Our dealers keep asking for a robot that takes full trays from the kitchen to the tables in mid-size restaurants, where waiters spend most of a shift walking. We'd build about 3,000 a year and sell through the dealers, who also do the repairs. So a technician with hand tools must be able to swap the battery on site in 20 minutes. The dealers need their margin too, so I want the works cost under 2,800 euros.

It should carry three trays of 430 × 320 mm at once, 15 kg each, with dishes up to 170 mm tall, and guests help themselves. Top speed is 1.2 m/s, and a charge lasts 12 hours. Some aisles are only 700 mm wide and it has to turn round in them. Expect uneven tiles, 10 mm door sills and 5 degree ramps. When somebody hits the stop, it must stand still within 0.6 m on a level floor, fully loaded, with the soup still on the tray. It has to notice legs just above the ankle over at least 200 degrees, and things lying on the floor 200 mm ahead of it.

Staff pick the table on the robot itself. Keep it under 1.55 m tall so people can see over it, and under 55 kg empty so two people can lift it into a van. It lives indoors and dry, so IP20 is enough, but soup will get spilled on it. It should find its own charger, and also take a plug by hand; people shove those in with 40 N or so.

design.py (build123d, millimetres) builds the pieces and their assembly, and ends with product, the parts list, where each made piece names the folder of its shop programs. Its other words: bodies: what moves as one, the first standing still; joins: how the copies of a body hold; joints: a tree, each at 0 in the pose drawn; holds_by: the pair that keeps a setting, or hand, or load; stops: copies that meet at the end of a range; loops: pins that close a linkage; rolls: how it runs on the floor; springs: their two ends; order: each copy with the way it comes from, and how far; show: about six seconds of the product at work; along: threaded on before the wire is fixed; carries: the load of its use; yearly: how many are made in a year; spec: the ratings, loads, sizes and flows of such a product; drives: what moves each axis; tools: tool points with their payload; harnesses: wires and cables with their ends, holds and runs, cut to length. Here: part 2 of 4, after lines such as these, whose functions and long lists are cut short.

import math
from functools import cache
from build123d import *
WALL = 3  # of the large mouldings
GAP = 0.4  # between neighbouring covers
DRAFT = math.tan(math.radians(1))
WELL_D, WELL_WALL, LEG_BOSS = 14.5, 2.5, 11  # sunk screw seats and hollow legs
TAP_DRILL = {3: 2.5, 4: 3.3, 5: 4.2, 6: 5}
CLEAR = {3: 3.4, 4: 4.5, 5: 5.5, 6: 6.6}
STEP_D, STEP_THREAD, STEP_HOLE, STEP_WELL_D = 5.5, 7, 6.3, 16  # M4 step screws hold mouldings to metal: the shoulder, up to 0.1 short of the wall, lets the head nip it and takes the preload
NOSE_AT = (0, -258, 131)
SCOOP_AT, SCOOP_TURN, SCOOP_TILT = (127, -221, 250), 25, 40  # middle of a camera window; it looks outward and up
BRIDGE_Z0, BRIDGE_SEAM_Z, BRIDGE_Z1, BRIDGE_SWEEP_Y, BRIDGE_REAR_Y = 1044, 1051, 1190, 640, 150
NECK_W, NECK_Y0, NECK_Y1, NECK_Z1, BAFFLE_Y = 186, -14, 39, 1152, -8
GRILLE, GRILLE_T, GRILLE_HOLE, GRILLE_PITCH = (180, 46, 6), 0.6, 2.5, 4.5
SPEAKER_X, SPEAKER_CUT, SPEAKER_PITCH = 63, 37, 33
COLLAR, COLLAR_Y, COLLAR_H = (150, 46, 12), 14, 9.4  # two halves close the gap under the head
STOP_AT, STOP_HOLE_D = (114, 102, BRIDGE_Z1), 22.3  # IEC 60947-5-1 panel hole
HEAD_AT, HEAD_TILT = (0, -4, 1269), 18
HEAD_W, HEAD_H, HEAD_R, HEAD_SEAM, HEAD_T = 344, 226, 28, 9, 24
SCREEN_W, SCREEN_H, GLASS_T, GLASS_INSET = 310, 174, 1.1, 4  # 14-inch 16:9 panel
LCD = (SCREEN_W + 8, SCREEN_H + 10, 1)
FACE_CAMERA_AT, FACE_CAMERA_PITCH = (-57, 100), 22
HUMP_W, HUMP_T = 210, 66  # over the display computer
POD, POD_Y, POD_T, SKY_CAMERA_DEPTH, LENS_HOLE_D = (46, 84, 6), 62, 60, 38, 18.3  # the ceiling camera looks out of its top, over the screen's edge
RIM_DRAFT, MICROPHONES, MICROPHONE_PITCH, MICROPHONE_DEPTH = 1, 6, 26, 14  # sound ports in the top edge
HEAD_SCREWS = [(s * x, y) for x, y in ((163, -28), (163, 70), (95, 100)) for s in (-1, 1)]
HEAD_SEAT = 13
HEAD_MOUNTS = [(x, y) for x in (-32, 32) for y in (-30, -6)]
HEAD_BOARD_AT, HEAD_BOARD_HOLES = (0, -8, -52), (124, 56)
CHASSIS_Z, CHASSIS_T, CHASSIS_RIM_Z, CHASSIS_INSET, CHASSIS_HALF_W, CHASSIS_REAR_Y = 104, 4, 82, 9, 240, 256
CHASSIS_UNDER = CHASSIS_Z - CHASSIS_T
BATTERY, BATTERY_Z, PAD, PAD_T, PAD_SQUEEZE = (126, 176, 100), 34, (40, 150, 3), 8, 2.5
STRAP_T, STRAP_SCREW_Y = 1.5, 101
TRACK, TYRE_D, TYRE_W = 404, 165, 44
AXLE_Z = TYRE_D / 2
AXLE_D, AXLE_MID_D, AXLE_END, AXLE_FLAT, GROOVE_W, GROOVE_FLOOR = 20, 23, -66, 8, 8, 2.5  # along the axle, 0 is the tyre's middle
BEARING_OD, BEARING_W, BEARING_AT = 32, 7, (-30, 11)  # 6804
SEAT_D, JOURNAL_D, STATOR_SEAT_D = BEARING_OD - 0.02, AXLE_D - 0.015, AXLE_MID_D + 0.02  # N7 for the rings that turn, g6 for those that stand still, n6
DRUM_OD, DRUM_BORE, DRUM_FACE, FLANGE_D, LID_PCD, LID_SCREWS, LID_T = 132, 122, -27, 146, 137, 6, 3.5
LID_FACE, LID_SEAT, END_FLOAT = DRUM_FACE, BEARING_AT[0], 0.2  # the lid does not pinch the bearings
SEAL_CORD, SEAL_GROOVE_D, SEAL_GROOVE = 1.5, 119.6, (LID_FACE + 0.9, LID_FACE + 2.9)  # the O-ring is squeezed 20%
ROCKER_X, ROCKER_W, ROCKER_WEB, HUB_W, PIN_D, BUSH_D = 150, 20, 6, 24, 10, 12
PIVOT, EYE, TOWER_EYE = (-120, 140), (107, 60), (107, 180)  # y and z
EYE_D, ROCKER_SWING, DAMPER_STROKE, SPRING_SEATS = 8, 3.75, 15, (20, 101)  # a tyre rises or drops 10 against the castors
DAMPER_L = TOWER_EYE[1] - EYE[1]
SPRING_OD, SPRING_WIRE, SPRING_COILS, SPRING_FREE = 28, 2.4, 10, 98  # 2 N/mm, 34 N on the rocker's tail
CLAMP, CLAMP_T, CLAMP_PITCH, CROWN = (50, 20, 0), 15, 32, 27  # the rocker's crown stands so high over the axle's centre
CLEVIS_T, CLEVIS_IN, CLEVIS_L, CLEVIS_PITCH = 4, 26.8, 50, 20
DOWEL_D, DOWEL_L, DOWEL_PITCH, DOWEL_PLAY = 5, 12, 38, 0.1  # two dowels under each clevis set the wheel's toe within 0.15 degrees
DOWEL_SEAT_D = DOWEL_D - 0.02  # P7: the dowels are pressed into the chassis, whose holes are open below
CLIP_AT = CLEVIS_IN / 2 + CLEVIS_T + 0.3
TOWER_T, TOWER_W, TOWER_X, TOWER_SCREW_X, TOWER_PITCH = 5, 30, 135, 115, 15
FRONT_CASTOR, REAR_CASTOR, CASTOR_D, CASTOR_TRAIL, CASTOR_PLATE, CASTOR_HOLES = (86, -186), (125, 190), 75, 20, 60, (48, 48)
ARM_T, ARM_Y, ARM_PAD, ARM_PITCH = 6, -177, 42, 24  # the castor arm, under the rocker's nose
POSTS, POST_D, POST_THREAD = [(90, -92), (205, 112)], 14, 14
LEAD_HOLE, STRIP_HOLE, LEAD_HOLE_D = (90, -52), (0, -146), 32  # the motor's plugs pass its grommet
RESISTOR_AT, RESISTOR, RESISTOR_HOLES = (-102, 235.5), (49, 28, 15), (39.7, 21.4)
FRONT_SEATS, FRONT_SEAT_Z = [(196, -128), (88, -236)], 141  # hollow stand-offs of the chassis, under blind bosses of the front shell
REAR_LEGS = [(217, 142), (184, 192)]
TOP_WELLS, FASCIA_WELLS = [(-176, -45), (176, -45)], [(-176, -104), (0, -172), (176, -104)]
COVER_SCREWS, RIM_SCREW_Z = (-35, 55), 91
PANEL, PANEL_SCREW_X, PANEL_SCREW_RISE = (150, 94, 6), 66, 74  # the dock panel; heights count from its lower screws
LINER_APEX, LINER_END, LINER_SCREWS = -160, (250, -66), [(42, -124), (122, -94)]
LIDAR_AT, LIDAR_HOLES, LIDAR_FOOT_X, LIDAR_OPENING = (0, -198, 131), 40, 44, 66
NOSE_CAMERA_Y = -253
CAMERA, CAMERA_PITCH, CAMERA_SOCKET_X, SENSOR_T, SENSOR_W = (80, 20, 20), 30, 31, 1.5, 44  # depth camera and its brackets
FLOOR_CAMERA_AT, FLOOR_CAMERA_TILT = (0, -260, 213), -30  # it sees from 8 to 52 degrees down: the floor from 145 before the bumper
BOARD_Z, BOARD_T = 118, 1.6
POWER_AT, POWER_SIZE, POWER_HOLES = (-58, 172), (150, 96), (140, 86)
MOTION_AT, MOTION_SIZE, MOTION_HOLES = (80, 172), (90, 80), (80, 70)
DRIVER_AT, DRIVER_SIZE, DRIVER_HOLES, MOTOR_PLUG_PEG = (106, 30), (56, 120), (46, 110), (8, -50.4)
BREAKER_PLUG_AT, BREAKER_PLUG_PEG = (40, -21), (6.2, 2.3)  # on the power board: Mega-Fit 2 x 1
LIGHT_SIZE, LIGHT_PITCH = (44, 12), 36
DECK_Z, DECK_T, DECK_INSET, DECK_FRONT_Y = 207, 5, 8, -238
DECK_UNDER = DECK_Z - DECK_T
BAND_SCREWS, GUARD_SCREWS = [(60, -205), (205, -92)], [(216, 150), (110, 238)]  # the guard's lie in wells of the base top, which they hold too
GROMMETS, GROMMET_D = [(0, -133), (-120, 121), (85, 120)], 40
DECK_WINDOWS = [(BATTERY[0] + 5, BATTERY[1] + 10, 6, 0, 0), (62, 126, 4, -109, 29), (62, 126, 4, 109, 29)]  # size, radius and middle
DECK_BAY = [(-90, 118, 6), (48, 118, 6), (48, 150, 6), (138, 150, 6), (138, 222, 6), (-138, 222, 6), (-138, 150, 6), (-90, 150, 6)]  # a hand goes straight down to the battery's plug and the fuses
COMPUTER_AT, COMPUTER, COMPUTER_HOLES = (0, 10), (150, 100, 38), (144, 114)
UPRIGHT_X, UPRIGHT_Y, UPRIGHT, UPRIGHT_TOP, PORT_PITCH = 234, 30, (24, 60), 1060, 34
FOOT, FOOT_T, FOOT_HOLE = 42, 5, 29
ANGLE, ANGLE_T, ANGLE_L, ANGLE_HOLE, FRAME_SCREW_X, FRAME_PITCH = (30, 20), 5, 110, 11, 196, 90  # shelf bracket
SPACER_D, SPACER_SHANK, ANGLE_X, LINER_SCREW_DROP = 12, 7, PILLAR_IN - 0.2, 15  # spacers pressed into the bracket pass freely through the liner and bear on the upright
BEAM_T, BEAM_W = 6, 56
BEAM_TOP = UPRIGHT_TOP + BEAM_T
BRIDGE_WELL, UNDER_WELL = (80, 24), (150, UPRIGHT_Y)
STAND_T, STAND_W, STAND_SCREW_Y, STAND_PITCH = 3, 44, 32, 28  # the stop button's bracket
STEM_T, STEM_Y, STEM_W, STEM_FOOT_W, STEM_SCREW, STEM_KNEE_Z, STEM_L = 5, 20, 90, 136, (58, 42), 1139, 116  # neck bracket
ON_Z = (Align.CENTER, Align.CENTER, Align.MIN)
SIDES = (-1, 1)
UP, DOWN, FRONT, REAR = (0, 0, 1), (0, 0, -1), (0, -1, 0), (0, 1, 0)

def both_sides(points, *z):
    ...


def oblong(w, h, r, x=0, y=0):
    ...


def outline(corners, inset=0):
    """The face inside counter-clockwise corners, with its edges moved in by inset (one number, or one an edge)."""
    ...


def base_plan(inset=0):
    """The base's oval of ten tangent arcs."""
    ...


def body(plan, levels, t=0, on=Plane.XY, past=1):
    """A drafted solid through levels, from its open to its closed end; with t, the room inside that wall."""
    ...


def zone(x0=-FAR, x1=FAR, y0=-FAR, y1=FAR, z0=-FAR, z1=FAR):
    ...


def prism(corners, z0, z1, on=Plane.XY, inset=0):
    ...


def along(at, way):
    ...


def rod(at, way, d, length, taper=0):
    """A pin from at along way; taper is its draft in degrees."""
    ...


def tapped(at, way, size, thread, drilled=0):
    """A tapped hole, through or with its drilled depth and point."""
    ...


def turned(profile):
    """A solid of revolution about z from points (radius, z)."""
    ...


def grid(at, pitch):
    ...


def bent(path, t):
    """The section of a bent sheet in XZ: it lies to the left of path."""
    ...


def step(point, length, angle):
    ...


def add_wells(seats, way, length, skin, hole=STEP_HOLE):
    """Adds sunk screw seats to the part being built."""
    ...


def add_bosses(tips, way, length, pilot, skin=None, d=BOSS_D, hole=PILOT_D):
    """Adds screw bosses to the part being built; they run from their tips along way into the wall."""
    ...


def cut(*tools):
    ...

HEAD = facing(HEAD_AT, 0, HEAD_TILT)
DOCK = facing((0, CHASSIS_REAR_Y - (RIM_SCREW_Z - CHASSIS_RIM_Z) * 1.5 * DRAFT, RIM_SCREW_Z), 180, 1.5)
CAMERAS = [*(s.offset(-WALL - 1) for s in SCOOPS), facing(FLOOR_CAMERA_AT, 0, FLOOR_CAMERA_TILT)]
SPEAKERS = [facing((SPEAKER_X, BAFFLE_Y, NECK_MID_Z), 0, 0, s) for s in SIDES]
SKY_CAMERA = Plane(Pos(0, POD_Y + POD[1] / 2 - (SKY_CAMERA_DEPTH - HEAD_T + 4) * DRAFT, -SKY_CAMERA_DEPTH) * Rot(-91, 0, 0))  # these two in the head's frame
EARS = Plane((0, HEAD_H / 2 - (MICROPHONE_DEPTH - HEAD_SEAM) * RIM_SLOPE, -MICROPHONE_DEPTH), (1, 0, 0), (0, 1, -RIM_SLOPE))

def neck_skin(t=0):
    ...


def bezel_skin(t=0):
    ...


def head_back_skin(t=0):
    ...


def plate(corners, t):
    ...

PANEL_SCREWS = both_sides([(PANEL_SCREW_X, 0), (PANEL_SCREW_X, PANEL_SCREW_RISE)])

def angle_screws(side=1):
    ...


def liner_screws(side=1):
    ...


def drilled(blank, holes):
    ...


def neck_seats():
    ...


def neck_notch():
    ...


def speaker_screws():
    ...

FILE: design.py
def make_speaker_housing():
    with BuildPart() as housing:
        add(neck_skin())
        cut(neck_skin(WALL), neck_notch())
        add_wells(neck_seats(), FRONT, 28, zone(y0=BAFFLE_Y + 1))
        add_bosses([at + Vector(0, 8, 0) for at in speaker_screws()], FRONT, 6, 9)
        cut(*(rod(p.origin, REAR, SPEAKER_CUT, WALL) for p in SPEAKERS))
    return housing.part


def make_neck_collar():
    with BuildPart() as collar:
        add(body(oblong(*COLLAR), [(0, 0, 0), (COLLAR_H, 0.2, 0)]))
        cut(body(oblong(*COLLAR), [(0, WALL, 0), (COLLAR_H, WALL - 0.2, 0)]), along((GAP, 0, 0), (-1, 0, DRAFT)) * zone(z0=0))
    return collar.part


def make_grille():
    w, h, r = GRILLE
    rows, columns = 9, 38
    holes = [((i - (columns - 1 - j % 2) / 2) * GRILLE_PITCH, (j - (rows - 1) / 2) * GRILLE_PITCH) for j in range(rows) for i in range(columns - j % 2)]
    with BuildPart() as grille:
        extrude(Face(outline(oblong(w, h, r)).outer_wire(), [Wire.make_circle(GRILLE_HOLE / 2, Plane((x, y, 0))) for x, y in holes]), GRILLE_T, dir=UP)
    return grille.part


def make_head_bezel():
    with BuildPart() as bezel:
        add(bezel_skin())
        cut(bezel_skin(WALL), prism(oblong(HEAD_W, HEAD_H, HEAD_R), -GLASS_T, 1, inset=GLASS_INSET - 1), prism(oblong(*LCD), -HEAD_SEAM, 1, inset=-GAP))
        add_bosses([(x, y, -HEAD_SEAT) for x, y in HEAD_SCREWS], UP, 10.5, 9.5)
        with Locations(FACE_CAMERA_AT), GridLocations(FACE_CAMERA_PITCH, 0, 2, 1):
            Hole(4.2)
    return bezel.part


def head_throat():
    return zone(-STEM_W / 2 - 3, STEM_W / 2 + 3, -HEAD_H, -85, WALL - HUMP_T, -HEAD_T - 10)


def top_holes():
    """The ceiling camera's lens hole and the sound ports: place and diameter."""
    return [(SKY_CAMERA.origin, LENS_HOLE_D), *((EARS.from_local_coords(((k - (MICROPHONES - 1) / 2) * MICROPHONE_PITCH, 0, 0)), 1.5) for k in range(MICROPHONES))]


def make_head_back():
    with BuildPart() as back:
        add(head_back_skin())
        cut(head_back_skin(WALL), head_throat())
        cut([rod(at + Vector(REAR), FRONT, d, WALL + 2) for at, d in top_holes()])
        add_wells([(x, y, -HEAD_SEAT) for x, y in HEAD_SCREWS], DOWN, 14, head_back_skin(1), CLEAR[3])
        add_bosses([(x, y, HEAD_BOARD_AT[2]) for x, y in grid(HEAD_BOARD_AT, HEAD_BOARD_HOLES)], DOWN, 12, 10.5)
        with BuildSketch(Plane.XY.offset(-HUMP_T)):
            with Locations(*HEAD_MOUNTS):
                Circle(STEP_D / 2 + 0.15)  # the screws' shoulders place the head
            with Locations((0, 22)), GridLocations(8, 0, 11, 1):
                SlotOverall(30, 3, rotation=90)  # vents
        extrude(amount=WALL, mode=Mode.SUBTRACT)
    return back.part


# ---------------------------------------------------------------- chassis and frame

CASTORS = both_sides([FRONT_CASTOR, REAR_CASTOR])
CASTOR_BOLTS = both_sides(grid(REAR_CASTOR, CASTOR_HOLES))
RESISTOR_SCREWS = grid(RESISTOR_AT, RESISTOR_HOLES)[::3]
LEAD_HOLES = [*both_sides([LEAD_HOLE]), STRIP_HOLE]
CLEVIS_BOLTS = both_sides([(ROCKER_X, PIVOT[0] + k * CLEVIS_PITCH / 2) for k in SIDES])
DOWELS = both_sides([(ROCKER_X, PIVOT[0] + k * DOWEL_PITCH / 2) for k in SIDES])
TOWER_BOLTS = both_sides([(TOWER_SCREW_X, TOWER_EYE[0] + k * TOWER_PITCH / 2) for k in SIDES])
BOARD_SCREWS = [*grid(POWER_AT, POWER_HOLES), *grid(MOTION_AT, MOTION_HOLES), *(p for at in both_sides([DRIVER_AT]) for p in grid(at, DRIVER_HOLES))]
STRAP_SCREWS = [(0, s * STRAP_SCREW_Y) for s in SIDES]
LIDAR_FEET = both_sides([(LIDAR_FOOT_X, LIDAR_AT[1] + 14)])
NOSE_BACK_Y = NOSE_CAMERA_Y + 14
NOSE_FEET = both_sides([(CAMERA_PITCH / 2, NOSE_BACK_Y - 12)])
RIM_PADS = [*(((s * CHASSIS_HALF_W, y, RIM_SCREW_Z), (-s, 0, 0)) for s in SIDES for y in COVER_SCREWS),
            *((tuple(DOCK.from_local_coords((s * PANEL_SCREW_X, 0, 0))), tuple(-DOCK.z_dir)) for s in SIDES)]
UPPER_BOSSES = [(CASTOR_BOLTS, 6, CHASSIS_Z + 6), (BOARD_SCREWS, 3, BOARD_Z)]  # places, thread, top
LOWER_BOSSES = [(CLEVIS_BOLTS + TOWER_BOLTS, 6), (LIDAR_FEET + NOSE_FEET, 4), (RESISTOR_SCREWS, 3)]
LOWER_BOSS_H = 5
CHASSIS_TAPS = [*(((x, y, top), DOWN, size, top - CHASSIS_UNDER) for places, size, top in UPPER_BOSSES[:1] for x, y in places),
                *(((x, y, BOARD_Z), DOWN, 3, 8, 10) for x, y in BOARD_SCREWS),
                *(((x, y, CHASSIS_Z), DOWN, size, CHASSIS_T + LOWER_BOSS_H) for places, size in LOWER_BOSSES for x, y in places),
                *((tuple(DOCK.from_local_coords(at)), tuple(-DOCK.z_dir), 4, 8) for at in PANEL_SCREWS[2:]), *((at, way, 4, 9) for at, way in RIM_PADS)]


@cache
def chassis_skin(t=0):
    lean = (CHASSIS_Z - CHASSIS_RIM_Z) * 1.5 * DRAFT
    with BuildPart() as skin:
        add(body(base_plan, [(CHASSIS_RIM_Z, CHASSIS_INSET, 0), (CHASSIS_Z, CHASSIS_INSET + lean, 0)], t))
        add(body(oblong(2 * CHASSIS_HALF_W, 600, 0, y=CHASSIS_REAR_Y - 300), [(CHASSIS_RIM_Z, 0, 0), (CHASSIS_Z, lean, 0)], t), mode=Mode.INTERSECT)
    return skin.part


def battery_well(t=0):
    """The room for the battery, or with t the well's outside."""
    return body(oblong(BATTERY[0] + 1, BATTERY[1] + 1, 6), [(CHASSIS_Z + 1 - t, -1.7, 0), (BATTERY_Z, 0, 1)], -t)


def buttress(side):
    """A post and its gusset behind the dock panel."""
    x, foot, top = side * PANEL_SCREW_X, CHASSIS_Z - 1, RIM_SCREW_Z + PANEL_SCREW_RISE + 10
    post = body(oblong(11, 14, 1.5, x, CHASSIS_REAR_Y - 3.5), [(foot, 0, 0), (top, 1.2, 0)]) & (DOCK * zone(z1=0))
    return post + body(oblong(5, 26, 1, x, CHASSIS_REAR_Y - 18), [(foot, 0, 0), (top - 22, (19, 0.9, 0, 0.9), 0)])


def wheel_bays():
    """Each drive unit is lowered through these: wheel, rocker and shock absorber through one, its castor arm into the other."""
    drive = [(TOWER_X, -54, 4), (167, -54, 3), (167, -88, 3), (229, -88, 6), (229, 88, 6), (167, 88, 4), (167, 128, 6), (TOWER_X, 128, 6)]
    castor = [(53, -223, 8), (120, -223, 8), (164, -203, 6), (164, -150, 6), (53, -150, 8)]
    left = [body(bay, [(CHASSIS_UNDER - 1, 0.2, 0), (CHASSIS_Z + 1, -0.1, 0)]) for bay in (drive, castor)]
    return [*left, *(bay.mirror(Plane.YZ) for bay in left)]


def chassis_holes():
    return [rod((x, y, CHASSIS_UNDER - 0.1), UP, d, CHASSIS_T + 1, 3) for places, d in ((both_sides(POSTS), CLEAR[6]), (both_sides(REAR_LEGS), CLEAR[5]), (LEAD_HOLES, LEAD_HOLE_D)) for x, y in places]


@cache
def chassis_casting():
    with BuildPart() as chassis:
        add(chassis_skin())
        cut(chassis_skin(CHASSIS_T))
        ribs = [oblong(2 * 233, 4, 0, y=132), *(oblong(4, l, 0, x, y) for x in (-30, 30) for l, y in ((166, -176), (162, 172)))]
        deep_ribs = [oblong(2 * 140, 4, 0, y=-102), oblong(2 * 184, 5, 0, y=PIVOT[0]), *(oblong(5, 74, 0, s * 139, -107) for s in SIDES)]  # they carry the rockers' pivots
        add([body(rib, [(CHASSIS_UNDER + 1, 0, 0), (CHASSIS_UNDER - 10, 0.6, 0)]) for rib in ribs])
        add([body(rib, [(CHASSIS_UNDER + 1, 0, 0), (CHASSIS_UNDER - 16, 0.8, 0)]) for rib in deep_ribs])
        add([battery_well(CHASSIS_T), *(buttress(s) for s in SIDES)])
        add_wells(both_sides(FRONT_SEATS, FRONT_SEAT_Z), DOWN, FRONT_SEAT_Z - CHASSIS_UNDER, zone(z0=CHASSIS_UNDER + 1), CLEAR[4])
        cut([rod(at, DOWN, 5.2, WELL_WALL + 1, 4) for at in both_sides(FRONT_SEATS, FRONT_SEAT_Z)])
        add([rod((x, y, top), DOWN, 2 * size, top - CHASSIS_Z + 1, 1.5) for places, size, top in UPPER_BOSSES for x, y in places])
        add([rod((x, y, CHASSIS_UNDER - LOWER_BOSS_H), UP, 2 * size, LOWER_BOSS_H + 1, 2) for places, size in LOWER_BOSSES for x, y in places])
        add([rod((x, y, CHASSIS_UNDER - LOWER_BOSS_H), UP, 2 * DOWEL_D, LOWER_BOSS_H + 1, 2) for x, y in DOWELS])
        cut([rod((x, y, top), DOWN, TAP_DRILL[size] - 0.5, top - CHASSIS_Z + 1.5, -3) for places, size, top in UPPER_BOSSES[:1] for x, y in places])  # cored
        cut([rod((x, y, CHASSIS_UNDER - LOWER_BOSS_H), UP, TAP_DRILL[size] - 0.1, LOWER_BOSS_H + 1.5, -3) for places, size in LOWER_BOSSES for x, y in places])
        for at, way in RIM_PADS:
            middle = Vector(at) + Vector(way) * 5
            add(body(oblong(*((6, 12) if abs(way[0]) > 0.5 else (12, 6)), 1.5, middle.X, middle.Y), [(RIM_SCREW_Z - 6, 0, 0), (CHASSIS_UNDER + 1, -0.7, 0)]))
        cut(battery_well(), wheel_bays(), chassis_holes())
    return chassis.part


def make_chassis():
    with BuildPart() as chassis:
        add(drilled(chassis_casting(), CHASSIS_TAPS))
        cut([rod((x, y, CHASSIS_Z), DOWN, DOWEL_SEAT_D, CHASSIS_T + LOWER_BOSS_H) for x, y in DOWELS])  # all four reamed in one jig
    return chassis.part


POST_L = DECK_UNDER - CHASSIS_Z


def make_post():
    with BuildPart() as post:
        Cylinder(POST_D / 2, POST_L, align=ON_Z)
        chamfer(post.edges().filter_by(GeomType.CIRCLE), 0.5)
        cut(tapped((0, 0, 0), UP, 6, POST_THREAD, POST_THREAD + 3), tapped((0, 0, POST_L), DOWN, 6, POST_THREAD, POST_THREAD + 3))
    return post.part


def bracket_place(camera):
    """Where a camera's bracket stands on the deck: under the middle of its back, x toward the camera's view."""
    back = camera.from_local_coords((0, 0, -CAMERA[2]))
    return Plane((back.X, back.Y, DECK_Z), (camera.z_dir.X, camera.z_dir.Y, 0), UP)


SCOOP_FOOT, FLOOR_FOOT = -17, -32  # their screws, behind that place
CAMERA_FEET = [bracket_place(c).from_local_coords((x, s * CAMERA_PITCH / 2, 0)) for c, x in zip(CAMERAS, (SCOOP_FOOT, SCOOP_FOOT, FLOOR_FOOT)) for s in SIDES]
PORTS = [(s * UPRIGHT_X, UPRIGHT_Y + k * PORT_PITCH / 2) for s in SIDES for k in SIDES]
UPRIGHT_IN = UPRIGHT_X - UPRIGHT[0] / 2
FOOT_BOLTS = [(math.copysign(UPRIGHT_IN - FOOT_HOLE, x), y) for x, y in PORTS]
KEY_HOLES = grid(MOTION_AT, MOTION_HOLES)[2:3]  # over the one board screw that no opening uncovers
DECK_TAPS = [((x, y, DECK_T), DOWN, 4, DECK_T) for x, y, *_ in (*TOP_WELLS, *FASCIA_WELLS, *STRAP_SCREWS, *grid(COMPUTER_AT, COMPUTER_HOLES), *CAMERA_FEET)]


def deck_blank():
    with BuildPart() as deck:
        extrude(base_plan(DECK_INSET), DECK_T, dir=UP)
        cut(zone(y1=DECK_FRONT_Y))
        for places, d in ((both_sides(POSTS) + PORTS + FOOT_BOLTS, CLEAR[6]), (both_sides(BAND_SCREWS), 3.6), (both_sides(LINER_SCREWS + GUARD_SCREWS), CLEAR[5]), (GROMMETS, GROMMET_D), (KEY_HOLES, 10)):
            with Locations(*places):
                Hole(d / 2)
        cut([prism(oblong(*window), -1, DECK_T + 1) for window in DECK_WINDOWS], prism(DECK_BAY, -1, DECK_T + 1))
    return deck.part


def make_deck():
    return drilled(deck_blank(), DECK_TAPS)


UPRIGHT_L = UPRIGHT_TOP - DECK_Z
UPRIGHT_TAPS = [*(((-UPRIGHT[0] / 2, y - UPRIGHT_Y, z - DECK_Z), (1, 0, 0), 5, 12.5, 14.5) for _, y, z in angle_screws()),
                *(((-UPRIGHT[0] / 2, y - UPRIGHT_Y, z - DECK_Z), (1, 0, 0), 4, 8.5, 11) for _, y, z in liner_screws()),
                *(((-UPRIGHT[0] / 2, k * PORT_PITCH / 2, FOOT_HOLE), (1, 0, 0), 6, 10, 12) for k in SIDES),
                *(((0, k * PORT_PITCH / 2, z), way, 6, 19, 22) for k in SIDES for z, way in ((0, UP), (UPRIGHT_L, DOWN)))]


def upright_section():
    """A box of three cells; its two webs carry the screw ports."""
    (w, l), wall, web = UPRIGHT, 2.5, 9
    end = l / 2 - wall - PORT_PITCH / 2 - web / 2
    with BuildSketch() as section:
        RectangleRounded(w, l, 2)
        RectangleRounded(w - 2 * wall, PORT_PITCH - web, 2, mode=Mode.SUBTRACT)
        with GridLocations(0, l - 2 * wall - end, 1, 2):
            RectangleRounded(w - 2 * wall, end, 2, mode=Mode.SUBTRACT)
        with GridLocations(0, PORT_PITCH, 1, 2):
            Circle(TAP_DRILL[6] / 2, mode=Mode.SUBTRACT)
    return section.sketch


def make_upright():
    with BuildPart() as upright:
        extrude(upright_section(), UPRIGHT_L)
        cut([tapped(*hole) for hole in UPRIGHT_TAPS])
    return upright.part


def angle_section(w, h, t):
    return [(0, 0, 0), (w, 0, 0), (w, t, 0), (t, t, 0), (t, h, 0), (0, h, 0)]


FOOT_HOLES = [(at, way) for k in SIDES for at, way in (((FOOT_HOLE, 0, k * PORT_PITCH / 2), REAR), ((0, FOOT_HOLE, k * PORT_PITCH / 2), (1, 0, 0)))]
ANGLE_HOLES = [((0, ANGLE_HOLE, k * PORT_PITCH / 2), (1, 0, 0)) for k in SIDES]
ANGLE_TAPS = [((ANGLE_X - FRAME_SCREW_X, 0, k * FRAME_PITCH / 2), REAR, 5, ANGLE_T) for k in SIDES]


def make_upright_foot():
    with BuildPart() as foot:
        extrude(outline(angle_section(FOOT, FOOT, FOOT_T)), UPRIGHT[1] / 2, both=True)
        cut([rod(at, way, CLEAR[6], FOOT_T) for at, way in FOOT_HOLES])
    return foot.part


def make_shelf_bracket():
    with BuildPart() as bracket:
        extrude(outline(angle_section(*ANGLE, ANGLE_T)), ANGLE_L / 2, both=True)
        cut([rod(at, way, SPACER_SHANK, ANGLE_T) for at, way in ANGLE_HOLES], [tapped(*hole) for hole in ANGLE_TAPS])
    return bracket.part


# Bent sheet: each path is the piece's section in XZ
BEAM_TAPS = [((y - UPRIGHT_Y, x, BEAM_T), DOWN, size, BEAM_T) for places, size in (([BRIDGE_WELL, UNDER_WELL], 4), ([STEM_SCREW], 6)) for x, y in both_sides(places)]
STEM_KNEE = (STEM_T, STEM_KNEE_Z - BEAM_TOP + STEM_T * math.tan(math.radians(HEAD_TILT / 2)))
STEM_PATH = [(-38, 0), (STEM_T, 0), STEM_KNEE, step(STEM_KNEE, STEM_L, 90 + HEAD_TILT)]
STEM = Plane((0, STEM_Y, BEAM_TOP), FRONT, UP)
STEM_TAPS = [*((tuple(STEM.to_local_coords(Vector(at))), (-1, 0, 0), 4, STEM_T) for at in neck_seats()),
             *((tuple(STEM.to_local_coords(HEAD.from_local_coords((x, y, WALL - HUMP_T)))), (-HEAD.z_dir.Y, 0, HEAD.z_dir.Z), 4, STEM_T) for x, y in HEAD_MOUNTS)]
STRAP_X, STRAP_DROP = BATTERY[1] / 2 + 2, DECK_Z - BATTERY_Z - BATTERY[2] - PAD_T + PAD_SQUEEZE  # it hangs from the deck and presses the pad on the battery
STRAP_PATH = [(-STRAP_SCREW_Y - 8, 0), (-STRAP_X, 0), (-STRAP_X, -STRAP_DROP), (STRAP_X, -STRAP_DROP), (STRAP_X, 0), (STRAP_SCREW_Y + 8, 0)]
LIDAR_RISE = LIDAR_AT[2] - CHASSIS_Z - SENSOR_T
LIDAR_PATH = [(-LIDAR_FOOT_X - 7, 0), (-31, 0), (-31, LIDAR_RISE), (31, LIDAR_RISE), (31, 0), (LIDAR_FOOT_X + 7, 0)]
NOSE_PATH = [(-SENSOR_T, NOSE_AT[2] - CHASSIS_Z + 9), (-SENSOR_T, 0), (18, 0)]
CLEVIS_X, CLEVIS_RISE = CLEVIS_IN / 2 + CLEVIS_T, PIVOT[1] - CHASSIS_Z
CLEVIS_PATH = [(-CLEVIS_X, CLEVIS_RISE + 11), (-CLEVIS_X, 0), (CLEVIS_X, 0), (CLEVIS_X, CLEVIS_RISE + 11)]
TOWER_RISE = TOWER_EYE[1] - CHASSIS_Z
TOWER_PATH = [(TOWER_SCREW_X - TOWER_X - 10, 0), (0, 0), (0, TOWER_RISE + 12)]
STAND_DROP = WALL + STAND_T
STAND_H = BRIDGE_Z1 - STAND_DROP - BEAM_TOP
STAND_PATH = [(STAND_SCREW_Y - 8, 0), (UPRIGHT_Y + BEAM_W / 2, 0), (STOP_AT[1] - 20, STAND_H), (STOP_AT[1] + 16, STAND_H)]
STAND_SCREWS = [(STOP_AT[0] + s * STAND_PITCH / 2, STAND_SCREW_Y) for s in SIDES]
STAND_TAPS = [((STAND_SCREW_Y, s * STAND_PITCH / 2, 0), UP, 4, STAND_T) for s in SIDES]


def camera_back(camera):
    return (0, camera.from_local_coords((0, 0, -CAMERA[2])).Z - DECK_Z)


SCOOP_BACK, FLOOR_BACK = camera_back(CAMERAS[0]), camera_back(CAMERAS[2])
SCOOP_KNEE = step(SCOOP_BACK, -12, 90 + SCOOP_TILT)
SCOOP_PATH = [(SCOOP_FOOT - 7, 0), (SCOOP_KNEE[0], 0), SCOOP_KNEE, step(SCOOP_BACK, 8, 90 + SCOOP_TILT)]
FLOOR_PATH = [(FLOOR_FOOT - 7, 0), (FLOOR_BACK[1] * math.tan(math.radians(FLOOR_CAMERA_TILT)), 0), step(FLOOR_BACK, 8, 90 + FLOOR_CAMERA_TILT)]


def crossbeam_blank():
    with BuildPart() as beam:
        with BuildSketch():
            RectangleRounded(BEAM_W, 2 * UPRIGHT_X + UPRIGHT[0], 3)
        extrude(amount=BEAM_T)
        with GridLocations(PORT_PITCH, 2 * UPRIGHT_X, 2, 2):
            Hole(CLEAR[6] / 2)
        with Locations(*((y - UPRIGHT_Y, -x) for x, y in STAND_SCREWS)):
            Hole(CLEAR[5] / 2)
    return beam.part


def make_crossbeam():
    return drilled(crossbeam_blank(), BEAM_TAPS)


def neck_bracket_blank():
    with BuildPart() as bracket:
        extrude(bent(STEM_PATH, STEM_T), STEM_FOOT_W / 2, both=True)
        cut(zone(y0=STEM_W / 2, z0=22), zone(y1=-STEM_W / 2, z0=22))
        cut([rod((STEM_Y - STEM_SCREW[1], s * STEM_SCREW[0], 0), UP, CLEAR[6], STEM_T) for s in SIDES])
    return bracket.part


def make_neck_bracket():
    return drilled(neck_bracket_blank(), STEM_TAPS)


def stop_bracket_blank():
    with BuildPart() as bracket:
        extrude(bent(STAND_PATH, STAND_T), STAND_W / 2, both=True)
        cut(rod((STOP_AT[1], 0, STAND_H), UP, STOP_HOLE_D, STAND_T))
    return bracket.part


def make_stop_bracket():  # it lies under the button's nut and takes a blow down to the crossbeam
    return drilled(stop_bracket_blank(), STAND_TAPS)


def make_battery_strap():
    with BuildPart() as strap:
        extrude(bent(STRAP_PATH, STRAP_T), 20, both=True)
        with GridLocations(2 * STRAP_SCREW_Y, 0, 2, 1):
            Hole(CLEAR[4] / 2)
    return strap.part


def make_battery_pad():
    return plate(oblong(*PAD), PAD_T)


def make_lidar_bracket():
    with BuildPart() as bracket:
        extrude(bent(LIDAR_PATH, SENSOR_T), 27, both=True)
        with GridLocations(LIDAR_HOLES, LIDAR_HOLES, 2, 2):
            Hole(CLEAR[3] / 2)
        with Locations(*((x, y - LIDAR_AT[1]) for x, y in LIDAR_FEET)):
            Hole(CLEAR[4] / 2)
    return bracket.part


def camera_bracket(path, foot, back, tilt):
    way = Vector(-math.cos(math.radians(tilt)), 0, -math.sin(math.radians(tilt)))
    with BuildPart() as bracket:
        extrude(bent(path, SENSOR_T), SENSOR_W / 2, both=True)
        for y in (-CAMERA_PITCH / 2, CAMERA_PITCH / 2):
            cut(rod((foot, y, 0), UP, CLEAR[4], SENSOR_T), rod(Vector(back[0], y, back[1]) - way * 2, way, CLEAR[3], 4))
    return bracket.part


def make_scoop_camera_bracket():
    return camera_bracket(SCOOP_PATH, SCOOP_FOOT, SCOOP_BACK, SCOOP_TILT)


def make_floor_camera_bracket():
    return camera_bracket(FLOOR_PATH, FLOOR_FOOT, FLOOR_BACK, FLOOR_CAMERA_TILT)


def make_nose_camera_bracket():
    return camera_bracket(NOSE_PATH, NOSE_BACK_Y - NOSE_FEET[0][1], (0, NOSE_AT[2] - CHASSIS_Z), 0)


# ---------------------------------------------------------------- suspension and hub motors

CLEVIS_HOLES = [(0, s * CLEVIS_PITCH / 2, 0) for s in SIDES]
CLEVIS_DOWELS = [(0, s * DOWEL_PITCH / 2, 0) for s in SIDES]
TOWER_HOLES = [(TOWER_SCREW_X - TOWER_X, s * TOWER_PITCH / 2, 0) for s in SIDES]


def make_pivot_clevis():
    with BuildPart() as clevis:
        extrude(bent(CLEVIS_PATH, CLEVIS_T), CLEVIS_L / 2, both=True)
        cut([rod(at, UP, CLEAR[6], CLEVIS_T) for at in CLEVIS_HOLES], [rod(at, UP, DOWEL_D + DOWEL_PLAY, CLEVIS_T) for at in CLEVIS_DOWELS])
        cut(rod((-CLEVIS_X, 0, CLEVIS_RISE), (1, 0, 0), PIN_D, 2 * CLEVIS_X))  # H7, reamed in line
    return clevis.part


def tower_blank():
    with BuildPart() as tower:
        half, top = TOWER_W / 2, TOWER_PATH[2][1]
        extrude(bent(TOWER_PATH, TOWER_T), half, both=True)
        add(prism([(-half, -1, 0), (half, -1, 0), (half, 24, 0), (11, top, 8), (-11, top, 8), (-half, 24, 0)], -50, 1, Plane.YZ), mode=Mode.INTERSECT)
    return tower.part


def make_damper_tower():
    with BuildPart() as tower:
        add(tower_blank())
        cut([rod(at, UP, CLEAR[6], TOWER_T) for at in TOWER_HOLES])
        cut(rod((0, 0, TOWER_RISE), (-1, 0, 0), 6.2, TOWER_T))
    return tower.part

PIN_HALF = [(PIN_D / 2 - 0.025, CLIP_AT), (4, CLIP_AT), (4, CLIP_AT + 1.05), (PIN_D / 2 - 0.025, CLIP_AT + 1.05), (PIN_D / 2 - 0.025, CLIP_AT + 2.7), (PIN_D / 2 - 0.525, CLIP_AT + 3.2), (0, CLIP_AT + 3.2)]


def make_pivot_pin():  # grooves for DIN 6799 clips
    with BuildPart() as pin:
        add(turned([*((r, -z) for r, z in PIN_HALF[::-1]), *PIN_HALF]))
    return pin.part


# The rocker lies in XY about the axle; x runs to the rear
ROCKER_PIVOT, ROCKER_EYE = (PIVOT[0], PIVOT[1] - AXLE_Z), (EYE[0], EYE[1] - AXLE_Z)
CLAMP_FACE, NOSE_FACE, FORGE_STOCK = 0.8 - AXLE_FLAT, CHASSIS_UNDER + ARM_T - AXLE_Z, 1.5  # both milled with the saddle; the clamp bears on the axle 0.8 before it meets the rocker
ROCKER_FACES = [(0, CLAMP[0] + 10, CLAMP_FACE), (ARM_Y, ARM_PAD + 10, NOSE_FACE)]  # middle, length, height
SADDLE_D = AXLE_D + 0.1
ROCKER_TAPS = [((x + s * pitch / 2, face, 0), REAR, 6, deep, deep + 3) for (x, _, face), pitch, deep in zip(ROCKER_FACES, (CLAMP_PITCH, ARM_PITCH), (16, 12)) for s in SIDES]


def saddle(d):
    return oblong(d, 60, d / 2 - 0.01, y=d / 2 - 30)


@cache
def rocker_forging():
    (px, py), (ex, ey) = ROCKER_PIVOT, ROCKER_EYE
    clamp, nose, tip, heel = CLAMP_FACE - FORGE_STOCK, NOSE_FACE - FORGE_STOCK, ARM_Y - ARM_PAD / 2, ARM_Y + ARM_PAD / 2
    pad = CLAMP[0] / 2 + 2
    beam = [(tip, nose, 2), (heel, nose, 2), (heel + 4, nose + 10, 5), (px, py - 12, 30), (-52, 32, 20), (-pad, clamp, 3), (pad, clamp, 3), (pad, CROWN, 12), (-17, CROWN, 20), (-38, 53, 30), (px, py + 13, 20), (tip, nose + 20, 6)]
    tail = [(pad - 5, -4, 1), (42, -4, 20), (ex - 24, ey - 9, 20), (ex + 9, ey - 9, 8), (ex + 9, ey + 9, 8), (ex - 20, ey + 9, 16), (44, 12, 20), (pad - 5, 12, 1)]
    with BuildPart() as rocker:
        add([body(beam, [(0, 0, 0), (ROCKER_W / 2, 0.5, 1)]), body(tail, [(0, 0, 0), (ROCKER_WEB / 2, 0.2, 0)]), rod((px, py, 0), UP, 25, HUB_W / 2, -3)])
        cut(body(saddle(AXLE_D - 3.4), [(0, 0, 0), (ROCKER_W / 2 + 1, -0.6, 0)]))
        mirror(about=Plane.XY)
    return rocker.part


def make_rocker():
    with BuildPart() as rocker:
        add(rocker_forging())
        cut([zone(x - length / 2, x + length / 2, y1=face) for x, length, face in ROCKER_FACES])
        cut(prism(saddle(SADDLE_D), -HUB_W, HUB_W), [tapped(*hole) for hole in ROCKER_TAPS])
        for at, d in ((ROCKER_PIVOT, BUSH_D), (ROCKER_EYE, EYE_D)):  # both H7
            with Locations(at):
                Hole(d / 2)
    return rocker.part


ARM_SCREWS = [(ROCKER_X, ARM_Y + s * ARM_PITCH / 2) for s in SIDES]
ARM_TAPS = [((x, y, ARM_T), DOWN, 6, ARM_T) for x, y in grid(FRONT_CASTOR, CASTOR_HOLES)]


def castor_arm_blank():
    (x, y), half, out = FRONT_CASTOR, CASTOR_PLATE / 2, ROCKER_X + ROCKER_W / 2
    with BuildPart() as arm:
        extrude(outline([(x - half, y - half, 6), (x + half, y - half, 6), (out, ARM_Y - ARM_PAD / 2, 4), (out, y + half, 4), (x - half, y + half, 6)]), ARM_T)
        with Locations(*ARM_SCREWS):
            Hole(CLEAR[6] / 2)
    return arm.part


def make_castor_arm():  # turned over, it is the right one
    return drilled(castor_arm_blank(), ARM_TAPS)


def make_axle_clamp():
    with BuildPart() as clamp:
        extrude(outline(oblong(*CLAMP)), CLAMP_T)
        with GridLocations(CLAMP_PITCH, 0, 2, 1):
            Hole(CLEAR[6] / 2)
    return clamp.part


AXLE_SHOULDERS, AXLE_TIP, GROOVE_END = (BEARING_AT[0] + BEARING_W + END_FLOAT / 2, BEARING_AT[1] - END_FLOAT / 2), BEARING_AT[1] + BEARING_W, -2
AXLE_TAPS = [((0, 0, AXLE_TIP), DOWN, 6, 8, 11)]  # for a guide pin that enters the drum's bearing before the stator nears the magnets
FLAT_AT, FLAT_W = ROCKER_X - TRACK / 2, CLAMP[1] + 0.4


def make_axle():  # y is up: the groove keys the stator and carries its leads out under the bearing; the silicone that seals it is not drawn
    r, mid, (z0, z1) = JOURNAL_D / 2, STATOR_SEAT_D / 2, AXLE_SHOULDERS
    with BuildPart() as axle:
        add(turned([(0, AXLE_END), (r - 0.5, AXLE_END), (r, AXLE_END + 0.5), (r, z0), (mid - 0.3, z0), (mid, z0 + 0.3), (mid, z1 - 0.3), (mid - 0.3, z1), (r, z1), (r, AXLE_TIP - 0.5), (r - 0.5, AXLE_TIP), (0, AXLE_TIP)]))
        with BuildSketch(Plane.XZ.offset(-GROOVE_FLOOR)):
            SlotCenterPoint((0, AXLE_END), (0, GROOVE_END), GROOVE_W)
        extrude(amount=-AXLE_D, mode=Mode.SUBTRACT)
        cut(zone(y1=-AXLE_FLAT, z0=FLAT_AT - FLAT_W / 2, z1=FLAT_AT + FLAT_W / 2), [tapped(*hole) for hole in AXLE_TAPS])
    return axle.part


DRUM_END, DRUM_FLOOR, TYRE_SEAT, MAGNET_SEAT, SEAT_LIP = TYRE_W / 2, 19, -TYRE_W / 2 + 1, 14, 14
LID_BOLTS = [step((0, 0), LID_PCD / 2, 360 * k / LID_SCREWS) for k in range(LID_SCREWS)]
DRUM_TAPS = [((x, y, DRUM_FACE), UP, 4, TYRE_SEAT - DRUM_FACE) for x, y in LID_BOLTS]


@cache
def drum_casting():
    """With draft, and stock on the face, the magnet bore and the seats of bearing and cap."""
    out, bore, seat, flange = DRUM_OD / 2, DRUM_BORE / 2, BEARING_OD / 2, FLANGE_D / 2
    with BuildPart() as drum:
        add(turned([(SEAT_LIP - 0.7, DRUM_END), (out - 2, DRUM_END), (out - 0.8, DRUM_END - 1.2), (out, TYRE_SEAT), (flange - 0.2, TYRE_SEAT), (flange, DRUM_FACE - 0.5), (bore - 0.3, DRUM_FACE - 0.5),
                    (bore - 1.3, DRUM_FLOOR - 1), (bore - 2.3, DRUM_FLOOR), (seat + 5, DRUM_FLOOR), (seat + 4, BEARING_AT[1]), (seat - 0.4, BEARING_AT[1]), (seat - 0.8, AXLE_TIP - 0.5),
                    (SEAT_LIP - 0.4, AXLE_TIP - 0.5)]))
    return drum.part


def make_hub_drum():
    bore, seat = DRUM_BORE / 2, SEAT_D / 2
    with BuildPart() as drum:
        add(drum_casting())
        cut(zone(z1=DRUM_FACE), turned([(40, DRUM_FACE), (bore + 0.5, DRUM_FACE), (bore, DRUM_FACE + 0.5), (bore, MAGNET_SEAT), (40, MAGNET_SEAT)]))
        cut(turned([(0, BEARING_AT[1]), (seat + 0.5, BEARING_AT[1]), (seat, BEARING_AT[1] + 0.5), (seat, AXLE_TIP), (SEAT_LIP, AXLE_TIP), (SEAT_LIP, DRUM_END), (0, DRUM_END)]))
        cut([tapped(*hole) for hole in DRUM_TAPS])
    return drum.part


LID_BACK, SPIGOT_END, SPIGOT_D, LID_BOSS_D = LID_FACE - LID_T, LID_FACE + 4, DRUM_BORE - 0.05, 41


@cache
def lid_casting():
    """With draft, and stock on the flange, the spigot and the bearing seat."""
    spigot, seat, flange, boss = SPIGOT_D / 2, BEARING_OD / 2, FLANGE_D / 2, LID_BOSS_D / 2
    with BuildPart() as lid:
        add(turned([(SEAT_LIP - 0.2, LID_BACK - 2), (boss, LID_BACK - 2), (boss + 2, LID_BACK), (flange - 0.2, LID_BACK), (flange, LID_FACE + 0.5), (spigot + 0.6, LID_FACE + 0.5), (spigot + 0.4, SPIGOT_END),
                    (spigot - 3, SPIGOT_END), (spigot - 3.5, LID_FACE), (boss, LID_FACE), (boss - 0.3, SPIGOT_END), (seat - 0.4, SPIGOT_END), (seat - 0.8, BEARING_AT[0] + 0.5), (SEAT_LIP, BEARING_AT[0] + 0.5)]))
    return lid.part


def make_hub_lid():
    spigot, seat = SPIGOT_D / 2, SEAT_D / 2
    with BuildPart() as lid:
        add(lid_casting())
        cut(turned([(spigot, LID_FACE), (FLANGE_D, LID_FACE), (FLANGE_D, SPIGOT_END), (spigot - 0.5, SPIGOT_END), (spigot, SPIGOT_END - 0.5)]))
        cut(tube(FLANGE_D, SEAL_GROOVE_D, *SEAL_GROOVE), turned([(0, LID_SEAT), (seat, LID_SEAT), (seat, SPIGOT_END - 0.5), (seat + 0.5, SPIGOT_END), (0, SPIGOT_END)]))
        cut([rod((x, y, LID_BACK), UP, CLEAR[4], LID_T) for x, y in LID_BOLTS])
    return lid.part


def make_lid_seal():
    with BuildPart() as seal:
        Torus((SEAL_GROOVE_D + SEAL_CORD) / 2, SEAL_CORD / 2)
    return seal.part


def tube(outside, bore, z0, z1):
    with BuildPart() as ring:
        with BuildSketch(Plane.XY.offset(z0)):
            Circle(outside / 2)
            Circle(bore / 2, mode=Mode.SUBTRACT)
        extrude(amount=z1 - z0)
    return ring.part


def make_spring():
    return tube(SPRING_OD, SPRING_OD - 2 * SPRING_WIRE, 0, SPRING_SEATS[1] - SPRING_SEATS[0])


# ---------------------------------------------------------------- boards


def bare_board(size, holes, d):
    with BuildPart() as board:
        with BuildSketch():
            RectangleRounded(*size, 2)
            with Locations(*holes):
                Circle(d / 2, mode=Mode.SUBTRACT)
        extrude(amount=BOARD_T)
    return board.part


def make_power_board():
    pegs = [(BREAKER_PLUG_AT[0] + x, BREAKER_PLUG_AT[1] + y) for x, y in both_sides([BREAKER_PLUG_PEG])]
    return bare_board(POWER_SIZE, grid((0, 0), POWER_HOLES) + pegs, 3.2)


def make_motion_board():
    return bare_board(MOTION_SIZE, grid((0, 0), MOTION_HOLES), 3.2)


def make_driver_board():
    return bare_board(DRIVER_SIZE, grid((0, 0), DRIVER_HOLES) + both_sides([MOTOR_PLUG_PEG]), 3.2)


def make_light_board():
    return bare_board(LIGHT_SIZE, both_sides([(LIGHT_PITCH / 2, 0)]), 2.4)


# ---------------------------------------------------------------- bought parts, to their outer sizes

HEADS = {"ISO4762": {6: (10, 6, 5)}, "ISO7380": {3: (5.7, 1.65, 2), 4: (7.6, 2.2, 2.5), 5: (9.5, 2.75, 3), 6: (10.5, 3.3, 4)},
         "TAPPING": {2.2: (4.2, 1.8, 0), 2.9: (5.5, 2.4, 0), 4.2: (8, 3.5, 0)}}  # diameter, height, key


def make_screw(standard, d, length):
    head, high, key = HEADS[standard][d]
    r, point = d / 2, (0.4 * d, 0.8 * d) if standard == "TAPPING" else (0.12 * d, 0.12 * d)
    with BuildPart() as screw:
        with BuildSketch(Plane.XZ):
            with BuildLine():
                rim, crown = ((head / 2, 0.9 * high), (0.45 * head, high)) if standard == "ISO4762" else ((head / 2, (0.15 if key else 0.55) * high), (0.31 * head, high))
                Polyline(crown, (0, high), (0, -length), (r - point[0], -length), (r, point[1] - length), (r, 0), (head / 2, 0), rim)
                RadiusArc(rim, crown, -head / 2)
            make_face()
        revolve(axis=Axis.Z)
        with BuildSketch(Plane.XY.offset(high)):
            if key:
                RegularPolygon(key / 2, 6, major_radius=False)
            else:
                Rectangle(0.55 * head, 0.12 * head)
                Rectangle(0.12 * head, 0.55 * head)
        extrude(amount=-0.55 * high, mode=Mode.SUBTRACT)
    return screw.part


def make_nut(d, flats, high, collar=0):
    with BuildPart() as nut:
        with BuildSketch():
            RegularPolygon(flats / 2, 6, major_radius=False)
        extrude(amount=high)
        if collar:
            Cylinder(0.46 * flats, high + collar, align=ON_Z)
        Hole(d / 2)
    return nut.part


def round_part(profile):
    with BuildPart() as part:
        with BuildSketch(Plane.XZ):
            Polygon(*profile, align=None)
        revolve(axis=Axis.Z)
    return part.part


def make_shoulder_screw(length):  # ISO 7379
    with BuildPart() as screw:
        add(turned([(0, 5.5), (0, -length - 11), (2.5, -length - 11), (3, -length - 10.5), (3, -length), (EYE_D / 2 - 0.02, -length), (EYE_D / 2 - 0.02, 0), (6.5, 0), (6.5, 5), (6, 5.5)]))
        with BuildSketch(Plane.XY.offset(5.5)):
            RegularPolygon(2, 6, major_radius=False)
        extrude(amount=-3, mode=Mode.SUBTRACT)
    return screw.part


def make_step_screw(shoulder):
    r, tip = STEP_D / 2, -shoulder - STEP_THREAD
    with BuildPart() as screw:
        add(turned([(0, 2.2), (0, tip), (1.5, tip), (2, tip + 0.5), (2, -shoulder), (r, -shoulder), (r, 0), (4.75, 0), (4.75, 1.2), (3.25, 2.2)]))
        with BuildSketch(Plane.XY.offset(2.2)):
            RegularPolygon(1.25, 6, major_radius=False)
        extrude(amount=-1.8, mode=Mode.SUBTRACT)
    return screw.part


def make_dowel():
    with BuildPart() as dowel:
        Cylinder(DOWEL_D / 2, DOWEL_L, align=ON_Z)
        chamfer(dowel.edges().filter_by(GeomType.CIRCLE), 0.4)
    return dowel.part


def make_bracket_spacer():
    bore, knurl, high = CLEAR[5] / 2, SPACER_SHANK / 2 + 0.04, UPRIGHT_IN - ANGLE_X
    return round_part([(bore, 0.2 - ANGLE_T), (knurl - 0.3, 0.2 - ANGLE_T), (knurl, 1 - ANGLE_T), (knurl, 0), (SPACER_D / 2, 0), (SPACER_D / 2, high), (bore, high)])


def make_eye_pin():
    r, groove = EYE_D / 2 - 0.025, -FORK_W - 0.1
    return round_part([(0, -19), (r - 0.5, -19), (r, -18.5), (r, groove - 0.75), (3, groove - 0.75), (3, groove), (r, groove), (r, 0), (6, 0), (6, 2), (0, 2)])


def make_clip(groove, outside, t):
    with BuildPart() as clip:
        add(tube(outside, groove, 0, t))
        cut(zone(x0=0, y0=-0.42 * groove, y1=0.42 * groove))
    return clip.part


def make_bush():
    return round_part([(PIN_D / 2 + 0.015, -10), (BUSH_D / 2 - 0.3, -10), (BUSH_D / 2 + 0.02, -9.5), (BUSH_D / 2 + 0.02, 0), (9, 0), (9, 1), (PIN_D / 2 + 0.015, 1)])


FORK_W, FORK_D, SLEEVE_W, TUBE_END = 16, 20, 2 * (ROCKER_X - TOWER_X), 70  # the fork passes the 20.9 core of the M22 x 1 preload ring


def make_damper_tube():  # its lower eye is the origin
    with BuildPart() as damper:
        add(turned([(0, 15), (11, 15), (11, TUBE_END), (3.05, TUBE_END), (3.05, TUBE_END - 5), (8, TUBE_END - 5),
                    (8, TUBE_END - 11 - 2 * DAMPER_STROKE), (0, TUBE_END - 11 - 2 * DAMPER_STROKE)]))
        add(prism([(-7.5, -8, 7), (7.5, -8, 7), (7.5, 16, 0), (-7.5, 16, 0)], -FORK_W / 2, FORK_W / 2, Plane.YZ) & rod((0, 0, -9), UP, FORK_D, 26))
        cut(zone(-ROCKER_WEB / 2 - 0.3, ROCKER_WEB / 2 + 0.3, z1=15), rod((-FORK_W, 0, 0), (1, 0, 0), EYE_D, 2 * FORK_W))
    return damper.part


def make_damper_rod():
    piston, seat = TUBE_END - 5 - DAMPER_STROKE, SPRING_SEATS[1]
    with BuildPart() as damper:
        add(turned([(0, piston - 6), (7.95, piston - 6), (7.95, piston), (3, piston), (3, seat), (10.2, seat), (10.2, seat - 3), (11.4, seat - 3), (11.4, seat), (14, seat), (14, seat + 3), (5, seat + 3), (5, DAMPER_L), (0, DAMPER_L)]))
        add(rod((0.15 - SLEEVE_W / 2, 0, DAMPER_L), (1, 0, 0), 15, SLEEVE_W - 0.3))
        cut(rod((-SLEEVE_W, 0, DAMPER_L), (1, 0, 0), EYE_D + 0.05, 2 * SLEEVE_W))
    return damper.part


def make_bump_stop():
    return round_part([(3, TUBE_END + DAMPER_STROKE), (6, TUBE_END + DAMPER_STROKE), (10, SPRING_SEATS[1] - 4), (10, SPRING_SEATS[1]), (3, SPRING_SEATS[1])])


STACK, STATOR_D, STATOR_WEB, ENCODER_R = (-10, MAGNET_SEAT - 1), 106, (-4, 2), 19


def make_stator():  # 27 slots; its key holds the potted leads
    with BuildPart() as stator:
        with BuildSketch(Plane.XY.offset(STACK[0])):
            Circle(STATOR_D / 2)
            Circle(32, mode=Mode.SUBTRACT)
            with PolarLocations(STATOR_D / 2, 27):
                Rectangle(5, 2.5, mode=Mode.SUBTRACT)
        extrude(amount=STACK[1] - STACK[0])
        with BuildSketch(Plane.XY.offset(STACK[0] - 4)):  # coils
            with PolarLocations(44, 27, 180 / 27):
                Rectangle(12, 8)
        extrude(amount=STACK[1] - STACK[0] + 8)
        add([tube(66, AXLE_MID_D, *STATOR_WEB), tube(32, AXLE_MID_D, STACK[0], 8), zone(-GROOVE_W / 2 + 0.02, GROOVE_W / 2 - 0.02, GROOVE_FLOOR + 0.3, 13, STACK[0], GROOVE_END)])
    return stator.part


def make_magnet_ring():  # 30 magnets in a steel ring
    with BuildPart() as ring:
        with BuildSketch(Plane.XY.offset(STACK[0] - 1)):
            Circle(DRUM_BORE / 2 - 0.03)
            Circle(STATOR_D / 2 + 0.6, mode=Mode.SUBTRACT)
            with PolarLocations(STATOR_D / 2, 30):
                Rectangle(7.2, 1, mode=Mode.SUBTRACT)
        extrude(amount=MAGNET_SEAT - STACK[0] + 1)
    return ring.part


def make_encoder_ring():
    return tube(54, LID_BOSS_D + 0.1, LID_FACE, SPIGOT_END)


def make_encoder_head():  # right over the axle's groove, which takes its four leads
    with BuildPart() as head:
        add(zone(-10, 10, ENCODER_R, ENCODER_R + 10, SPIGOT_END + 0.8, STATOR_WEB[0]))
    return head.part


def make_tyre():
    with BuildPart() as tyre:
        revolve(Plane.XZ * outline([(DRUM_OD / 2, TYRE_SEAT, 0), (TYRE_D / 2, TYRE_SEAT, 8), (TYRE_D / 2, DRUM_END, 8), (DRUM_OD / 2 - 0.82, DRUM_END, 0)]), Axis.Z)
    return tyre.part


def make_hub_cap():
    r, z = SEAT_LIP + 0.1, AXLE_TIP + 0.4
    return round_part([(0, z + 2.5), (r - 1.5, z + 2.5), (r - 1.5, z), (r - 0.4, z), (r, z + 0.6), (r, z + 4), (0, z + 4)])


def make_bearing_inner():
    return tube(23.8, AXLE_D, 0, BEARING_W)


def make_bearing_outer():
    return round_part([(12, 0.3), (SEAT_LIP, 0.3), (SEAT_LIP, 0), (BEARING_OD / 2, 0), (BEARING_OD / 2, BEARING_W), (SEAT_LIP, BEARING_W), (SEAT_LIP, BEARING_W - 0.3), (12, BEARING_W - 0.3)])


CASTOR_AXLE = (0, CASTOR_TRAIL, CASTOR_D / 2 - CHASSIS_UNDER)


def make_castor_plate():
    with BuildPart() as castor:
        extrude(outline(oblong(CASTOR_PLATE, CASTOR_PLATE, 6)), -2.5)
        with GridLocations(*CASTOR_HOLES, 2, 2):
            Hole(3.2)
        add(turned([(0, -2.5), (0, -16.6), (4.8, -16.6), (7.4, -14.2), (5, -14.2), (5, -6.8), (23, -6.8), (18, -2.5)]))  # ball race and king pin
    return castor.part


def make_castor_fork():
    _, y, z = CASTOR_AXLE
    with BuildPart() as fork:
        extrude(bent([(18.5, -90), (18.5, -11.5), (-18.5, -11.5), (-18.5, -90)], 2.5), 60, both=True)
        add(prism([(-25, -11, 0), (-25, -20, 3), (y - 5, z - 11, 8), (y + 13, z - 11, 8), (25, -11, 0)], -30, 30, Plane.YZ), mode=Mode.INTERSECT)
        add([turned([(0, -11.5), (25, -11.5), (23, -7), (0, -7)]), rod((-22, y, z), (1, 0, 0), 8, 44), *(rod((s * 18.5, y, z), (s, 0, 0), 13, 4) for s in SIDES)])
        cut(rod((0, 0, 0), DOWN, 10.2, 15))
    return fork.part


def make_castor_wheel():
    half = [(4.1, 15.8, 0), (9, 15.8, 0), (9, 5, 0), (25, 5, 0), (28, 12.5, 0), (CASTOR_D / 2, 12.5, 4)]
    with BuildPart() as wheel:
        revolve(Plane.XZ * outline([(r, -z, f) for r, z, f in half] + half[::-1]), Axis.Z)
    return wheel.part


BATTERY_LEAD = (-40, 70, BATTERY[2])


def make_battery():
    with BuildPart() as battery:
        extrude(outline(oblong(*BATTERY[:2], 6)), BATTERY[2])
        fillet(battery.edges().group_by(Axis.Z)[0] + battery.edges().group_by(Axis.Z)[-1], 1.5)
        add(prism(oblong(20, 12, 2), 0, 3, Plane(BATTERY_LEAD)))  # the lead's gland
        for x in (-50, 34):  # lifting loops
            add(prism(oblong(90, 44, 12, y=BATTERY[2]), x, x + 16, Plane.YZ) - prism(oblong(90, 44, 12, y=BATTERY[2]), x, x + 16, Plane.YZ, 1.5))
    return battery.part


def make_brake_resistor():
    l, w, h = RESISTOR
    with BuildPart() as resistor:
        extrude(outline(oblong(l, w, 2)), 2)
        add(prism([(-7, 0, 0), (7, 0, 0), (7, h, 4), (-7, h, 4)], -l / 2, l / 2, Plane.YZ))
        with Locations(*grid((0, 0), RESISTOR_HOLES)[::3]):
            Hole(1.6)
    return resistor.part


def make_lidar():
    with BuildPart() as lidar:
        extrude(outline(oblong(60, 60, 8)), 22)
        Cylinder(31, 52, align=ON_Z)
        fillet(lidar.edges().group_by(Axis.Z)[-1], 5)
        cut([rod((x, y, 0), UP, 3, 7) for x, y in grid((0, 0), (LIDAR_HOLES, LIDAR_HOLES))], zone(y0=30, z1=22))
    return lidar.part


def make_camera(w, h, deep, socket=True):
    with BuildPart() as camera:
        extrude(outline(oblong(w, h, 5)), -deep)
        cut([rod((x, 0, 0), DOWN, 9, 1) for x in (-0.28 * w, 0, 0.28 * w)], [rod((s * CAMERA_PITCH / 2, 0, -deep), UP, 3, 7) for s in SIDES])
        if socket:
            cut(prism(oblong(8.6, 3, 1.2, CAMERA_SOCKET_X), -deep, 7 - deep))  # USB-C
    return camera.part


COMPUTER_USB_X, COMPUTER_PORT_Z = (-48, -24, 0, 24, 48), 14
COMPUTER_REAR = {"power": (-55, 8.3, 8.9, 7.5), "net": (-25, 16, 14, 2), "usb": (31, 12.6, 5.2, 12.5), "link": (53, 8.2, 4.9, 5)}  # x, width, height, depth


def make_computer():
    w, l, h = COMPUTER
    with BuildPart() as computer:
        extrude(outline(oblong(w, l, 5)), h)
        add([prism(oblong(14, COMPUTER_HOLES[1] + 12, 4, s * COMPUTER_HOLES[0] / 2), 0, 2) for s in SIDES])
        with GridLocations(*COMPUTER_HOLES, 2, 2):
            Hole(CLEAR[4] / 2)
        with Locations((0, 0, h)), GridLocations(8, 0, 17, 1):
            Box(5, l, 20, mode=Mode.SUBTRACT)  # fins
        cut([prism(oblong(12.6, 5.2, 0, x, COMPUTER_PORT_Z), l / 2 - 12.5, l, Plane.XZ) for x in COMPUTER_USB_X])
        cut([prism(oblong(wide, high, 0, x, COMPUTER_PORT_Z), -l, deep - l / 2, Plane.XZ) for x, wide, high, deep in COMPUTER_REAR.values()])
    return computer.part


HEAD_SOCKETS = {"net": (-26, -1, 16, 14), "power": (-6, -1, 9, 7), "sound": (14, -1, 12, 6), "camera": (-46, 1, 9, 5), "display": (0, 1, 22, 3),
                "microphones": (-26, 1, 13, 5), "touch": (44, 1, 12, 5), "ceiling": (24, 1, 10, 5)}  # x, edge, width, height
HEAD_BOARD = (HEAD_BOARD_HOLES[0] + 10, HEAD_BOARD_HOLES[1] + 10)


def make_display_computer():
    with BuildPart() as computer:
        add(bare_board(HEAD_BOARD, grid((0, 0), HEAD_BOARD_HOLES), 3.2))
        add([prism(oblong(w, 12, 0, x, edge * (HEAD_BOARD[1] / 2 - 6)), BOARD_T, BOARD_T + h) for x, edge, w, h in HEAD_SOCKETS.values()])
        add(prism(oblong(70, 34, 2), BOARD_T, 10))  # heat spreader
    return computer.part


DISPLAY_T, DISPLAY_SOCKET_Y, TOUCH_SOCKET_X = 5, -20, 64


def make_display():
    with BuildPart() as display:
        add([prism(oblong(*LCD), -WALL - DISPLAY_T, -GLASS_T), prism(oblong(HEAD_W, HEAD_H, HEAD_R), -GLASS_T, 0, inset=GLASS_INSET)])
        add(prism(oblong(22, 6, 0, y=DISPLAY_SOCKET_Y - 3), -WALL - DISPLAY_T - 3, -WALL - DISPLAY_T))
        add(prism(oblong(12, 6, 0, TOUCH_SOCKET_X, DISPLAY_SOCKET_Y - 3), -WALL - DISPLAY_T - 5, -WALL - DISPLAY_T))
        with Locations(FACE_CAMERA_AT), GridLocations(FACE_CAMERA_PITCH, 0, 2, 1):
            Hole(4.2)  # clear spots in the glass's black border, drawn as holes
    return display.part


def make_face_camera():
    with BuildPart() as camera:
        add(prism(oblong(44, 12, 1), -WALL - 5, -WALL))
        add([rod((s * FACE_CAMERA_PITCH / 2, 0, -WALL), UP, 8, 1.5) for s in SIDES])
    return camera.part


def make_sky_camera():
    with BuildPart() as camera:
        add([prism(oblong(30, 30, 3), -WALL - 14, -WALL), turned([(0, -WALL), (9, -WALL), (9, 0.5), (6, 1.5), (0, 2)])])
    return camera.part
